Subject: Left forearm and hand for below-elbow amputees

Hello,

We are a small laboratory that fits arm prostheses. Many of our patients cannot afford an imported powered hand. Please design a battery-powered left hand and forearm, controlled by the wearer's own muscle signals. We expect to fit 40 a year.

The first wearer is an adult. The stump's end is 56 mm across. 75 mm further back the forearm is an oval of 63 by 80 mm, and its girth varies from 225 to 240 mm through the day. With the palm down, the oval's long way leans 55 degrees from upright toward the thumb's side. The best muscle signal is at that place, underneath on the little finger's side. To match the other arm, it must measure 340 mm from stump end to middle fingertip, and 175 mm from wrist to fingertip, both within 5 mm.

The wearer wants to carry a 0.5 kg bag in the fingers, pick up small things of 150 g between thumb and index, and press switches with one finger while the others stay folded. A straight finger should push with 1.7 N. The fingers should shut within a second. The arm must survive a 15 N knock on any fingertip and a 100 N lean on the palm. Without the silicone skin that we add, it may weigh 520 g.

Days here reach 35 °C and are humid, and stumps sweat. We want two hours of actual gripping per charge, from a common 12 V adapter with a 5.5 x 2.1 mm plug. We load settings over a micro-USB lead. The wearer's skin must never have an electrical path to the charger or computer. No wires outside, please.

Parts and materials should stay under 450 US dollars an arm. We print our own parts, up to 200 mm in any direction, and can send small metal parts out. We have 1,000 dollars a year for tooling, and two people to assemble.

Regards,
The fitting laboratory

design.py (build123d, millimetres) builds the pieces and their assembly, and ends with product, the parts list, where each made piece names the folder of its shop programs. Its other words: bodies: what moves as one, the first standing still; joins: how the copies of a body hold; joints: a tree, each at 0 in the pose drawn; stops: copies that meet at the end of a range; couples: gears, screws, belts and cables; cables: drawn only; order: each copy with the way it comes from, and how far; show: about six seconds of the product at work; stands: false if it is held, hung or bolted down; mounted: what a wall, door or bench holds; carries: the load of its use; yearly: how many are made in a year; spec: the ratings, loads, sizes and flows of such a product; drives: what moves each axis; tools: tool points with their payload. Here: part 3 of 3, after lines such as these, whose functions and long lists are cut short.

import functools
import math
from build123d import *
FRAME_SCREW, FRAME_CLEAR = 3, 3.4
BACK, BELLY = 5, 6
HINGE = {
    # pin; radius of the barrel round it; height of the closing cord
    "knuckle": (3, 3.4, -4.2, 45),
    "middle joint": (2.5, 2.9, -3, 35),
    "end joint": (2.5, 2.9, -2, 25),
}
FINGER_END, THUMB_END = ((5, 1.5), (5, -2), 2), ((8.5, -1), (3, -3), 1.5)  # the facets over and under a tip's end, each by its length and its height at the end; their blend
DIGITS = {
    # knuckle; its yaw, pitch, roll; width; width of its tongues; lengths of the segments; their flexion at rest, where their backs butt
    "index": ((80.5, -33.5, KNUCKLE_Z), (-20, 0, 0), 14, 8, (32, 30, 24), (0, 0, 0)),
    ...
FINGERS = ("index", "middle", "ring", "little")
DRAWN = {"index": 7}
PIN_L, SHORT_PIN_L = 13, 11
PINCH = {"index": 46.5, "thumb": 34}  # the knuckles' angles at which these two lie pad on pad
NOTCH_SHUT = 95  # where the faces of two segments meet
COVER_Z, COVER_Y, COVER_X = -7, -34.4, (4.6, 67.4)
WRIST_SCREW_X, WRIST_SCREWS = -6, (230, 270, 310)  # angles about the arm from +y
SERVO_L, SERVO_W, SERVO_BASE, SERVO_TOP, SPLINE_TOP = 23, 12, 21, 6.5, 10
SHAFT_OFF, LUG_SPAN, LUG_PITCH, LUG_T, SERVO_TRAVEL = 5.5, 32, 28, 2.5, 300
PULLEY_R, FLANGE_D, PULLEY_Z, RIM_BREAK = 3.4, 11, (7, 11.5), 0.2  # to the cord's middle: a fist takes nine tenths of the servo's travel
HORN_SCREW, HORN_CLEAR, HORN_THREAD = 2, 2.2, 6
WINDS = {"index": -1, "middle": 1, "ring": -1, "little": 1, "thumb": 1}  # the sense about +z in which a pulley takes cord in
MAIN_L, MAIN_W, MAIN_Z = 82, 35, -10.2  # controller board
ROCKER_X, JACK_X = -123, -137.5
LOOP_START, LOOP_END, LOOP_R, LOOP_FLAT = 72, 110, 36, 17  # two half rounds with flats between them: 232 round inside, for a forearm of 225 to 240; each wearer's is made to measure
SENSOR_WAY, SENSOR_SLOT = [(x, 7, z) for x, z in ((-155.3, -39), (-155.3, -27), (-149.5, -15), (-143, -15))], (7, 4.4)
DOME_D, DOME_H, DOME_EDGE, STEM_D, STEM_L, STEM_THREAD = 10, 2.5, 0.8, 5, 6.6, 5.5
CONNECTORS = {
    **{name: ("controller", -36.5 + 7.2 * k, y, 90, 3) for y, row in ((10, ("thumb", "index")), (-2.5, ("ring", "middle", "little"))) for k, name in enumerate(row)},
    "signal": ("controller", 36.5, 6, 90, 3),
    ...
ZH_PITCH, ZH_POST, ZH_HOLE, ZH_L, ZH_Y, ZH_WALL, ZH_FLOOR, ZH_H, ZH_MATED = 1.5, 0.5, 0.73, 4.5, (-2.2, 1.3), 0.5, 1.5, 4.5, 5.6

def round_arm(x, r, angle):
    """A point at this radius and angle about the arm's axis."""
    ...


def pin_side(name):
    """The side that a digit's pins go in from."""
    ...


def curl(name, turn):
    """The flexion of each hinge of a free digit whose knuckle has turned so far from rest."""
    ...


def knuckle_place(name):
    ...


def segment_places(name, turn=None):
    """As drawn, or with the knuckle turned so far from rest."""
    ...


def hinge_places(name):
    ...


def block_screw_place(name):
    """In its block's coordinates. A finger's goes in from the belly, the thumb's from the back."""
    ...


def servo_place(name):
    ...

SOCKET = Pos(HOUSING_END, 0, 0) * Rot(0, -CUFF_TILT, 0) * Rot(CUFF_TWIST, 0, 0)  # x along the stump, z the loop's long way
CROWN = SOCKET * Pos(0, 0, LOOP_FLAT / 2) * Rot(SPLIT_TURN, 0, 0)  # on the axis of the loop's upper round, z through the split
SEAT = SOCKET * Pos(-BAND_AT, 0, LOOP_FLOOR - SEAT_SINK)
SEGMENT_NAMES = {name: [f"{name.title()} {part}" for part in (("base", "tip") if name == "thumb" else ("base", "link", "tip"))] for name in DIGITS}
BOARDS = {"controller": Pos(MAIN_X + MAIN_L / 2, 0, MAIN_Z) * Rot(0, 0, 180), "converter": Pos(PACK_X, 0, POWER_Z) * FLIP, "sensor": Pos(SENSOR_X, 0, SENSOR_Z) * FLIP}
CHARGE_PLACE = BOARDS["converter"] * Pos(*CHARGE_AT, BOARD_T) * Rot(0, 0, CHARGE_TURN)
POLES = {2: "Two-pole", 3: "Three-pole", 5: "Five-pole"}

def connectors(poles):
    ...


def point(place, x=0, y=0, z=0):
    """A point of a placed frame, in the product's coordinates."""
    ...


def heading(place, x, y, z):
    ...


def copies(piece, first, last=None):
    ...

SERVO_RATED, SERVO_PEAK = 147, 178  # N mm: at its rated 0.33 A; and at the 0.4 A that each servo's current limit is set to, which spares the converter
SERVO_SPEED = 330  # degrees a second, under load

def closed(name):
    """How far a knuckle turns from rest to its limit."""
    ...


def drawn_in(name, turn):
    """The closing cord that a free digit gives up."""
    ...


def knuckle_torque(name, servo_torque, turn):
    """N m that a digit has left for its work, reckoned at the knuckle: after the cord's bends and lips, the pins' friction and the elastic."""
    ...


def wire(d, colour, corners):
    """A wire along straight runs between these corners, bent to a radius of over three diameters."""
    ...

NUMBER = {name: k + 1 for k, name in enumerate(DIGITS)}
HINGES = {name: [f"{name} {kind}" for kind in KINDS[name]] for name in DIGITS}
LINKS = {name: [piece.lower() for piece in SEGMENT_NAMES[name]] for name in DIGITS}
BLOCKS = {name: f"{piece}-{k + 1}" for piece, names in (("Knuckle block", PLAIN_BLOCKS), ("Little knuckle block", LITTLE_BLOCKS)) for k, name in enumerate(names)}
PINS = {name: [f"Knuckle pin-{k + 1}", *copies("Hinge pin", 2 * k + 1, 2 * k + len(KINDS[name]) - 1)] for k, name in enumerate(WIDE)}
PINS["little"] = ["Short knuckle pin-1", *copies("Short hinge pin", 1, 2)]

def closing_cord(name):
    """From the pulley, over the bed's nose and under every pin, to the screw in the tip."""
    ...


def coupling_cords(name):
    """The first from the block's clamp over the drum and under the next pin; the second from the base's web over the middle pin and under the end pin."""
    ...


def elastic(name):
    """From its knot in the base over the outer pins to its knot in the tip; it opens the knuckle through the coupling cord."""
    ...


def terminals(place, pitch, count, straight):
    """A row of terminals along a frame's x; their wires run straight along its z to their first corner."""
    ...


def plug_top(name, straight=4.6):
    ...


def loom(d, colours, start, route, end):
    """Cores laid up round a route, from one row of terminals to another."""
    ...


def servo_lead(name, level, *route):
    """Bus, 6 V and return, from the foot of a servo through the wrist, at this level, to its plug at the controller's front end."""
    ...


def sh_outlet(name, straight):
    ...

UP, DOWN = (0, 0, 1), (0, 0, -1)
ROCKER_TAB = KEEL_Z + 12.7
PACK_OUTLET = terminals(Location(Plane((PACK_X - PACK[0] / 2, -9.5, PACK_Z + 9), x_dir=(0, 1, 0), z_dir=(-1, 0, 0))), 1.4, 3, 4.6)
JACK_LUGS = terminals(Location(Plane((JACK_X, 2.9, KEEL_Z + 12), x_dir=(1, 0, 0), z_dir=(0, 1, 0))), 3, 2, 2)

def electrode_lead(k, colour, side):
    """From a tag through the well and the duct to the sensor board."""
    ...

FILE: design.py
# Rails
#   7.4 V, 2 A peak: the protected two-cell pack, by its lead (with its thermistor) to the converter board, through the 4 A fuse and the rocker switch (the stop: it cuts every drive).
#   9 to 20 V in at the socket, by its pair to the LTC4002, which charges at 0.5 A to 8.4 V while the pack is between 0 and 50 C; plugged in, it holds the converter off.
#   6 V, 5 A: the TPS565208 converter, by a five-core lead (two cores a pole, and the pack's voltage) to the controller. Five servos at their current limit take 2 A at most.
#   3.3 V, 20 mA, and 5 V, 50 mA: the controller's regulators, for its processor and for the TRI 1 converter.
#   3.3 V, 8 mA, isolated: that converter and a regulator, by a three-core lead to the sensor board. The muscle signal comes back through an IL300 optocoupler (3 kV and 8 of
#   creepage at least), so that the electrodes have no metallic path to USB, charger or pack. Each electrode has a lead from its tag to the sensor board.
# Each servo holds its own driver, encoder, current loop and thermal cut-out, and has a three-core lead (bus, 6 V, return) to the controller, to which it reports
# position, current and temperature. A digit that meets an object or the thumb stops at the current that it was given, and does not stall. There are no brakes and no fan.
# Heat: from the servos' cases through putty, heat plate and palm to the air it is 12 K/W, with a time constant of 20 minutes. A rated grip closes at 0.33 A in 4.6 ohms,
# 3.5 W in all with the drivers. Once it stands, the friction of gears and cords works for it, and 0.2 A holds it: 1.9 W, and 58 C at the cases on a day of 35 C.
# The controller's code is not part of this design. It must keep the ranges below, give the peak current for a push, for seconds only, fall back to 0.2 A when a digit has stood for
# two seconds, but keep a pinch at 0.33 A, blink its lamp from 60 C, and in a fist shut the fingers before the thumb.
cables = [
    # Braided line 0.8. A closing cord is taken up by its servo's spare travel, and then at its clamp. Knots and hitches are not drawn
    *[closing_cord(name) for name in DIGITS],
    *[cord for name in DIGITS for cord in coupling_cords(name)],
    # Return elastics of shock cord, stretched to ELASTIC_PULL
    *[elastic(name) for name in DIGITS],
    # The servos' leads are 50 longer, so that they are plugged in with the hand held off; what is spare lies folded in the tube
    *servo_lead("thumb", 5.5, (6.2, -18.6, -14), (6.2, -12.5, -4.5), (-1, -12, -3)),
    *servo_lead("index", 8.5, (19.5, -18.6, -8), (6.3, -18.4, -7), (6.3, -11, -0.5), (-1, -9.5, 2)),
    *servo_lead("ring", 5.5, (21.8, 8.7, -12), (15, 8.7, -6.2), (1, 8.7, -5.6)),
    *servo_lead("middle", 8.5, (51.4, 22.4, -13.5), (21.8, 22.2, -12), (21.5, 11.8, -11), (15, 11.8, -6), (1, 11.6, -5.4)),
    *servo_lead("little", 11.5, (51.4, 22.4, -9.5), (21.5, 22.2, -8), (17.5, 12.6, -3.4), (12, 12.9, -3.6), (1, 12.5, -2.5)),
    *loom(1.3, ("red", "black", "white"), PACK_OUTLET, [(-142.6, -8.5, -15.8)], plug_top("pack")),
    # The lid's wires lie in loops, so that it can be lifted and unplugged.
    wire(1.4, "red", [*plug_top("switch")[0], (-130.5, -13.5, -18), (-130.5, -3.5, ROCKER_TAB), (ROCKER_X - 2.4, -3.5, ROCKER_TAB)]),
    wire(1.4, "red", [*plug_top("switch")[1], (-132.3, -15.5, -19), (-132.3, 3.5, ROCKER_TAB + 1.5), (ROCKER_X - 2.4, 3.5, ROCKER_TAB + 1.5)]),
    *loom(1, ("red", "black"), terminals(CHARGE_PLACE * Pos(0, 0, ZH_MATED), ZH_PITCH, 2, 8.8), [(-124, 17, -18.5), (-124, 9, -13), (-136.5, 10.5, -16)], JACK_LUGS),
    *loom(1.3, ("red", "red", "yellow", "black", "black"), plug_top("output"), [(-109.6, 3, -15), (-109.6, 0, -4.5), (-98, -2, -2), (-88, 4, 6), (-72, 2, 9), (-64, -11, 9)], plug_top("supply")),
    # The sensor's way and the electrodes' duct are each sealed round their three wires with silicone, which is not drawn
    *loom(0.8, ("red", "white", "black"), sh_outlet("sensor", 3), [*SENSOR_WAY[1:3], (-143.8, 6.6, -14.5), (-141, 0, -8), (-109.5, -4, -7.5), (-109.5, -3, 2), (-98, -3, 3.5), (-93.5, -6, 6)], plug_top("signal", 3.5)),
    *[electrode_lead(k, colour, side) for k, (colour, side) in enumerate((("red", 0), ("blue", 1), ("black", -1)))],
]

bodies, joints, stops, couples, drives, joins = {"frame": []}, [], [], [], [], []
for name, n in NUMBER.items():
    start, rest, places = DRAWN.get(name, 0), DIGITS[name][5], hinge_places(name)
    drawn, fist, grip = curl(name, start), curl(name, closed(name)), curl(name, PINCH.get(name, closed(name)))
    for k, (hinge, link, piece) in enumerate(zip(HINGES[name], LINKS[name], SEGMENT_NAMES[name])):
        bodies[link] = [f"{piece}-1", PINS[name][k]] + ([f"Cord clamp screw-{n}"] if link.endswith("tip") else [])
        joins.append([PINS[name][k], f"{piece}-1", "press"])
        limits = [round(end - drawn[k], 2) for end in (rest[k], NOTCH_SHUT if k else fist[0])]
        joints.append({"name": hinge, "type": "hinge", "on": LINKS[name][k - 1] if k else "frame", "moves": link, "at": point(places[k]), "axis": heading(places[k], 0, 1, 0), "range": limits})
        stops.append({"joint": hinge, "at": limits[0], "between": [f"{piece}-1", f"{SEGMENT_NAMES[name][k - 1]}-1" if k else BLOCKS[name]]})
        if k:
            # By its coupling cord, on a lever that grows as it bends; this is the mean ratio up to the pinch or the fist
            couples.append({"follows": hinge, "drive": HINGES[name][0], "ratio": round((grip[k] - drawn[k]) / (grip[0] - start), 4), "cable": True})
    bodies[f"{name} pulley"] = [f"Servo output-{n}", f"Pulley-{n}", f"Horn screw-{n}"]
    ratio = round(math.degrees((drawn_in(name, fist[0]) - drawn_in(name, start)) / PULLEY_R) / (fist[0] - start), 4)
    open_at = math.floor(-ratio * start)
    joints.append({"name": f"{name} servo", "type": "hinge", "on": "frame", "moves": f"{name} pulley", "at": point(servo_place(name)), "axis": [0, 0, WINDS[name]], "range": [open_at, open_at + SERVO_TRAVEL]})
    # The servo leads and the knuckle follows; this too is the mean ratio
    couples.append({"follows": f"{name} servo", "drive": HINGES[name][0], "ratio": ratio, "cable": True})
    # Both torques are the least over the range.
    rated, peak = (min(knuckle_torque(name, torque, fist[0] * k / 4) for k in range(5)) for torque in (SERVO_RATED, SERVO_PEAK))
    drives.append({"joint": HINGES[name][0], "by": [f"Servo case-{n}", f"Servo output-{n}"], "rated": rated, "peak": peak, "speed": round(SERVO_SPEED / ratio)})
# The knurled inserts are melted in, not pressed cold
joins += [[insert, "Palm shell-1", "press"] for insert in copies("Cover insert", 1, 4) + copies("Frame insert", 1, 3)]
joins += [[insert, "Housing-1", "press"] for insert in copies("Cover insert", 5, 8) + copies("Frame insert", 4, 10)]
joins += [[insert, "Cuff-1", "press"] for insert in copies("Cover insert", 9, 10)]
joins += [[pad, "Cuff-1", "glue"] for pad in ["Liner-1", "End pad-1", "Electrode cushion-1", *copies("Loop pad", 1, 2)]]
joins += [["Cinch band-1", "Cuff-1", "tie"], ["Strap-1", "Cinch band-1", "sew"]]  # the band is shut by its own hooks, not knotted, and the strap is its pull tab
joins += [["Heat plate-1", "Palm cover-1", "glue"], *([pad, "Heat plate-1", "glue"] for pad in copies("Heat pad", 1, 5))]
joins += [["Battery pad-1", "Housing-1", "glue"], ["Power switch-1", "Housing lid-1", "snap"]]
SOCKETS = {name: f"{POLES[poles]} socket-{connectors(poles).index(name) + 1}" for name, (*_, poles) in CONNECTORS.items()}
ON_BOARD = {board: [SOCKETS[name] for name in CONNECTORS if CONNECTORS[name][0] == board] for board in BOARDS} | {"sensor": ["Sensor socket-1", "Electrode socket-1"]}
ON_BOARD["converter"].append("Charge lead socket-1")
PLUGS = {board: [socket.replace("socket", "plug") for socket in ON_BOARD[board]] for board in BOARDS}
SERVO_PLUGS = [SOCKETS[name].replace("socket", "plug") for name in sorted(DIGITS, key=lambda name: -CONNECTORS[name][1])]  # the inmost first
for board in BOARDS:
    joins += [[socket, f"{board.title()} board-1", "solder"] for socket in ON_BOARD[board]]
    joins += [[plug, socket, "press"] for plug, socket in zip(PLUGS[board], ON_BOARD[board])]  # plugged: sprung contacts and a detent hold them


def put(what, way=None, travel=None):
    step = {"put": what if isinstance(what, list) else [what]}
    return step | ({"from": list(way), "travel": travel} if way else {})


def digit_steps(name):
    steps = [put(BLOCKS[name])]
    for piece, pin, place in zip(SEGMENT_NAMES[name], PINS[name], hinge_places(name)):
        steps += [put(f"{piece}-1", heading(place, 1, 0, 0), 10), put(pin, heading(place, 0, pin_side(name), 0), 16)]
    return [*steps, put(f"Cord clamp screw-{NUMBER[name]}", heading(place, 0, 0, -1), 10), put(f"Cord clamp screw-{NUMBER[name] + len(DIGITS)}", heading(knuckle_place(name), -1, 0, 0), 10)]


BACKWARD, FORWARD = (-1, 0, 0), (1, 0, 0)
# A digit is strung on the bench: it lies on its stops while its coupling cords are drawn taut and clamped. Its closing cord is knotted in the pulley and led through bed,
# palm and digit; with the bed screwed down and the servo at its open end, it is drawn taut at the tip and clamped there.
# The controller goes in with its two rear leads, which are plugged in housing and pod; the servos' plugs go on at the tube's mouth, in any order.
# The horn screws take thread locker. The order names only the solid pieces
order = [
    *[{"group": name, "steps": digit_steps(name)} for name in DIGITS],
    {"group": "drives", "steps": [
        put("Servo bed-1"),
        *[put([f"Servo case-{n}", f"Servo output-{n}"], DOWN, 20) for n in NUMBER.values()],
        put(copies("Servo screw", 1, 10), DOWN, 30),
        put(copies("Pulley", 1, 5), UP, 10),
        put(copies("Horn screw", 1, 5), UP, 10),
    ]},
    {"group": "cover", "steps": [put("Palm cover-1"), put("Heat plate-1", UP, 20), put(copies("Heat pad", 1, 5), UP, 20)]},
    {"group": "hand", "steps": [
        put("Palm shell-1"),
        put(copies("Cover insert", 1, 4), DOWN, 30),
        *[put(f"Frame insert-{k + 1}", round_arm(0, 1, a), 10) for k, a in enumerate(WRIST_SCREWS)],
        *[step for name in ("thumb", *FINGERS) for step in (put(f"@{name}", heading(knuckle_place(name), 1, 0, 0), 25), put(f"Block screw-{NUMBER[name]}", heading(knuckle_place(name) * block_screw_place(name), *UP), 25))],
        put("@drives", DOWN, 50),
        put(copies("Bed screw", 1, 4), DOWN, 30),
        put("@cover", DOWN, 25),
        put(copies("Cover screw", 1, 4), DOWN, 25),
    ]},
    {"group": "controller", "steps": [put("Controller board-1"), put(ON_BOARD["controller"], UP, 8), put([plug for plug in PLUGS["controller"] if plug not in SERVO_PLUGS], UP, 10)]},
    {"group": "converter", "steps": [put("Converter board-1"), put(ON_BOARD["converter"], DOWN, 8)]},
    {"group": "sensor", "steps": [put("Sensor board-1"), put(ON_BOARD["sensor"], DOWN, 5)]},
    {"group": "lid", "steps": [put("Housing lid-1"), put("Charging socket-1", DOWN, 25), put("Socket nut-1", UP, 20), put("Power switch-1", DOWN, 25)]},
    {"group": "cuff", "steps": [put("Cuff-1"), put(copies("Cover insert", 9, 10), DOWN, 10), put("@sensor", DOWN, 10), put(copies("Board screw", 3, 4), DOWN, 10)]},
    put("Housing-1"),
    put(copies("Cover insert", 5, 8), DOWN, 25),
    put(copies("Frame insert", 4, 7), FORWARD, 10),
    put(copies("Frame insert", 8, 10), BACKWARD, 10),
    put("Forearm tube-1", FORWARD, 10),
    put(copies("Tube screw", 1, 4), FORWARD, 110),
    put("@cuff", BACKWARD, 10),
    put(copies("Cuff screw", 1, 3), BACKWARD, 115),
    *[{"put": what, "path": [heading(SEAT, 0, 0, 16), heading(SEAT, -45, 0, 0)]} for what in (["Electrode cushion-1"], copies("Electrode", 1, 3))],
    *[put(copies(piece, 1, count), heading(SEAT, *DOWN), 15) for piece, count in (("Solder tag", 3), ("Spring washer", 3), ("Electrode screw", 3), ("Rib cover", 1), ("Rib cover screw", 2))],
    put("Electrode plug-1", BACKWARD, 5),
    put("@controller", FORWARD, MAIN_L + 20),
    put("Sensor plug-1", FORWARD, 5),
    put("Sensor cover-1", DOWN, 15),
    put(copies("Cover screw", 9, 10), DOWN, 20),
    put("Battery pad-1", DOWN, 70),
    put("Battery-1", DOWN, 60),
    put("Battery tray-1", DOWN, 45),
    put(copies("Tray screw", 1, 2), DOWN, 45),
    put("@converter", DOWN, 40),
    put(copies("Board screw", 1, 2), DOWN, 40),
    put(PLUGS["converter"], DOWN, 30),
    put("@lid", DOWN, 25),
    put(copies("Cover screw", 5, 8), DOWN, 25),
    *[{"put": [plug], "path": [[0, 0, 6], [45, 0, 0]]} for plug in SERVO_PLUGS],
    put("@hand", FORWARD, 20),
    *[put(f"Wrist screw-{k + 1}", round_arm(0, 1, a), 15) for k, a in enumerate(WRIST_SCREWS)],
    *[put(pad, heading(SOCKET, *BACKWARD), LOOP_END) for pad in ("End pad-1", "Liner-1", *copies("Loop pad", 1, 2))],
    put("Cinch band-1") | {"in_place": "wound"},
    put("Strap-1", heading(CROWN, *UP), 10),
]


def made(piece, material="PETG", finish="#17171a paint"):
    return {piece: {"folder": piece.lower().replace(" ", "_"), "material": material, "finish": finish}}


def pose(index, middle, ring, little, thumb, seconds):
    return {"move": {HINGES[name][0]: angle for name, angle in zip(DIGITS, (index, middle, ring, little, thumb))}, "seconds": seconds}


SERVO = "HLS3606M serial-bus micro servo 6 V, 0.147 N m rated, 0.59 N m at stall, current limited to 0.4 A, 25T spline"
pieces = {}
for piece in ("Cuff", "Housing", "Housing lid", "Forearm tube", "Palm shell", "Sensor cover", "Rib cover", *(piece for name in DIGITS for piece in SEGMENT_NAMES[name])):
    pieces |= made(piece)
for piece in ("Knuckle block", "Little knuckle block", "Battery tray"):
    pieces |= made(piece, finish="black plastic")
for piece in ("Liner", "End pad", "Loop pad", "Battery pad", "Electrode cushion"):
    pieces |= made(piece, "foam", "black foam")
for piece in ("Controller board", "Converter board", "Sensor board"):
    pieces |= made(piece, "FR4", "green")
pieces |= made("Servo bed", "ASA", "black plastic") | made("Palm cover", "ASA")  # these two touch the servos, and keep their shape to 95 C
pieces |= made("Pulley", "aluminium 6061-T6", "aluminium") | made("Heat plate", "aluminium 5052-H32", "aluminium")
pieces |= made("Strap", "leather", "black") | made("Electrode", "stainless steel 316", "stainless steel")
pieces["Electrode"]["threads"] = [{"male": False, "d": FRAME_SCREW, "pitch": 0.5, "from": [0, 0, -STEM_L], "to": [0, 0, STEM_THREAD - STEM_L]}]
pieces |= {
    "Block screw": {"bought": "TAPPING 2.2x8"},
    "Bed screw": {"bought": "TAPPING 2.2x13"},
    "Servo screw": {"bought": "TAPPING 2.2x8"},
    "Tray screw": {"bought": "TAPPING 2.2x6.5"},
    "Board screw": {"bought": "TAPPING 2.2x6.5"},
    "Rib cover screw": {"bought": "TAPPING 2.2x6.5"},
    "Cord clamp screw": {"bought": "TAPPING 2.2x6.5"},
    "Horn screw": {"bought": "ISO7045 M2x6"},
    "Cover screw": {"bought": "ISO7045 M2.5x8"},
    "Tube screw": {"bought": "ISO7045 M3x8"},
    "Electrode screw": {"bought": "ISO7045 M3x6"},
    "Wrist screw": {"bought": "ISO10642 M3x10"},
    "Cuff screw": {"bought": "ISO10642 M3x10"},
    "Spring washer": {"bought": "spring lock washer DIN 127 B M3, stainless", "finish": "stainless steel", "material": "stainless spring steel 301", "grams": 0.11},
    "Solder tag": {"bought": "solder tag M3, stainless, tinned tail", "finish": "stainless steel", "material": "stainless steel 304", "grams": 0.15},
    "Cover insert": {"bought": "INSERT M2.5x4"},
    "Frame insert": {"bought": "INSERT M3x4"},
    "Power switch": {"bought": "SWITCH rocker"},
    "Charging socket": {"bought": "JACK 5.5x2.1"},
    "Socket nut": {"bought": "ISO4035 M8x1"},
    "Servo case": {"bought": SERVO, "finish": "#2a2438 paint", "material": "aluminium 6061-T6", "grams": 19.6},
    "Servo output": {"bought": SERVO, "finish": "brass", "material": "brass", "grams": 1, "threads": [{"male": False, "d": HORN_SCREW, "pitch": 0.4, "from": [0, 0, SPLINE_TOP], "to": [0, 0, SPLINE_TOP - HORN_THREAD]}]},
    "Heat pad": {"bought": "self-adhesive thermal putty pad 20 x 10 x 1.5, 3 W/mK", "finish": "#9aa4ad plastic", "material": "silicone", "grams": 0.45},
    "Battery": {"bought": "lithium polymer pack 2S 7.4 V 1000 mAh 5 A, with protection circuit, balancer and thermistor", "finish": "#2456a8 plastic", "material": "lithium polymer", "grams": 46},
    "Cinch band": {"bought": "back-to-back hook-and-loop band 25 wide, 410 long", "finish": "black fabric", "material": "fabric", "grams": 5},
    "Charge lead socket": {"bought": "JST ZH socket B2B-ZR, 1 A", "finish": "white plastic", "material": "tinned brass in nylon", "grams": 0.08},
    "Charge lead plug": {"bought": "JST ZH plug ZHR-2 with crimp contacts, 1 A", "finish": "white plastic", "material": "tinned brass in nylon", "grams": 0.06},
    "Sensor socket": {"bought": "JST SH side-entry socket SM03B-SRSS-TB, 1 A", "finish": "white plastic", "material": "tinned brass in nylon", "grams": 0.1},
    "Sensor plug": {"bought": "JST SH plug SHR-03V-S with crimp contacts, 1 A", "finish": "white plastic", "material": "tinned brass in nylon", "grams": 0.05},
    "Electrode socket": {"bought": "JST SH side-entry socket SM04B-SRSS-TB, 1 A", "finish": "white plastic", "material": "tinned brass in nylon", "grams": 0.12},
    "Electrode plug": {"bought": "JST SH plug SHR-04V-S with crimp contacts, 1 A", "finish": "white plastic", "material": "tinned brass in nylon", "grams": 0.06},
}
for piece, kind, length in (("Knuckle pin", "knuckle", PIN_L), ("Short knuckle pin", "knuckle", SHORT_PIN_L), ("Hinge pin", "end joint", PIN_L), ("Short hinge pin", "end joint", SHORT_PIN_L)):
    d = HINGE[kind][0]
    pieces[piece] = {"bought": f"knurled pin {d} x {length}, stainless, knurled to {d + 0.2} for 1.3 at one end", "finish": "stainless steel", "material": "stainless steel 304", "grams": round(0.0062 * d * d * length, 2)}
for poles, word in POLES.items():
    pieces[f"{word} socket"] = {"bought": f"JST XH socket B{poles}B-XH-A, 3 A", "finish": "white plastic", "material": "tinned brass in nylon", "grams": 0.13 * poles}
    pieces[f"{word} plug"] = {"bought": f"JST XH plug XHP-{poles} with crimp contacts, 3 A", "finish": "white plastic", "material": "tinned brass in nylon", "grams": 0.12 * poles}

product = {
    "name": "Myoelectric bionic hand and forearm, left",
    "yearly": 40,
    "pieces": pieces,
    "bodies": bodies,
    "joins": joins,
    "joints": joints,
    "stops": stops,
    "couples": couples,
    "drives": drives,
    # The hand's 0.5 kg hangs in the four fingers; the thumb takes as much as one.
    "tools": [{"on": f"{SEGMENT_NAMES[name][1]}-1", "at": point(segment_places(name)[1], 15, 0, -BELLY), "payload_kg": 0.125} for name in DIGITS],
    "cables": cables,
    "order": order,
    "show": [
        pose(22, 34, 38, 44, 12, 0.8),
        pose(0, 0, 0, 0, 0, 0.7),
        pose(PINCH["index"] - DRAWN["index"], 10, 8, 8, PINCH["thumb"], 0.9),
        pose(0, 0, 0, 0, 0, 0.7),
        pose(0, 80, 80, 86, 10, 1.2),
        pose(76, 84, 84, 90, 10, 1.1),
        pose(76, 84, 84, 90, 52, 0.5),
        pose(76, 84, 84, 90, 10, 0.5),
        pose(0, 0, 0, 0, 0, 1.2),
    ],
    "carries": [{"on": ["Palm cover-1"], "newtons": 5}],
    "stands": False,
    "mounted": ["Cuff-1"],  # worn on the stump, not bolted
    "spec": {"grams": 520, "volts": 7.4, "loads": [
        *[{"on": f"{name.title()} tip-1", "newtons": 1.7} for name in FINGERS],  # a straight finger's push
        *[{"on": f"{name.title()} tip-1", "newtons": 15, "way": heading(segment_places(name)[-1], 0, 0, 1), "at": point(segment_places(name)[-1], DIGITS[name][4][-1] - FINGER_END[1][0], 0, -BELLY)} for name in DIGITS],  # a knock against the stops
        {"on": "Palm shell-1", "newtons": 100, "way": [0, 0, 1], "at": point(Pos(40, 24, COVER_Z))},  # the wearer leans on the palm
    ]},
}
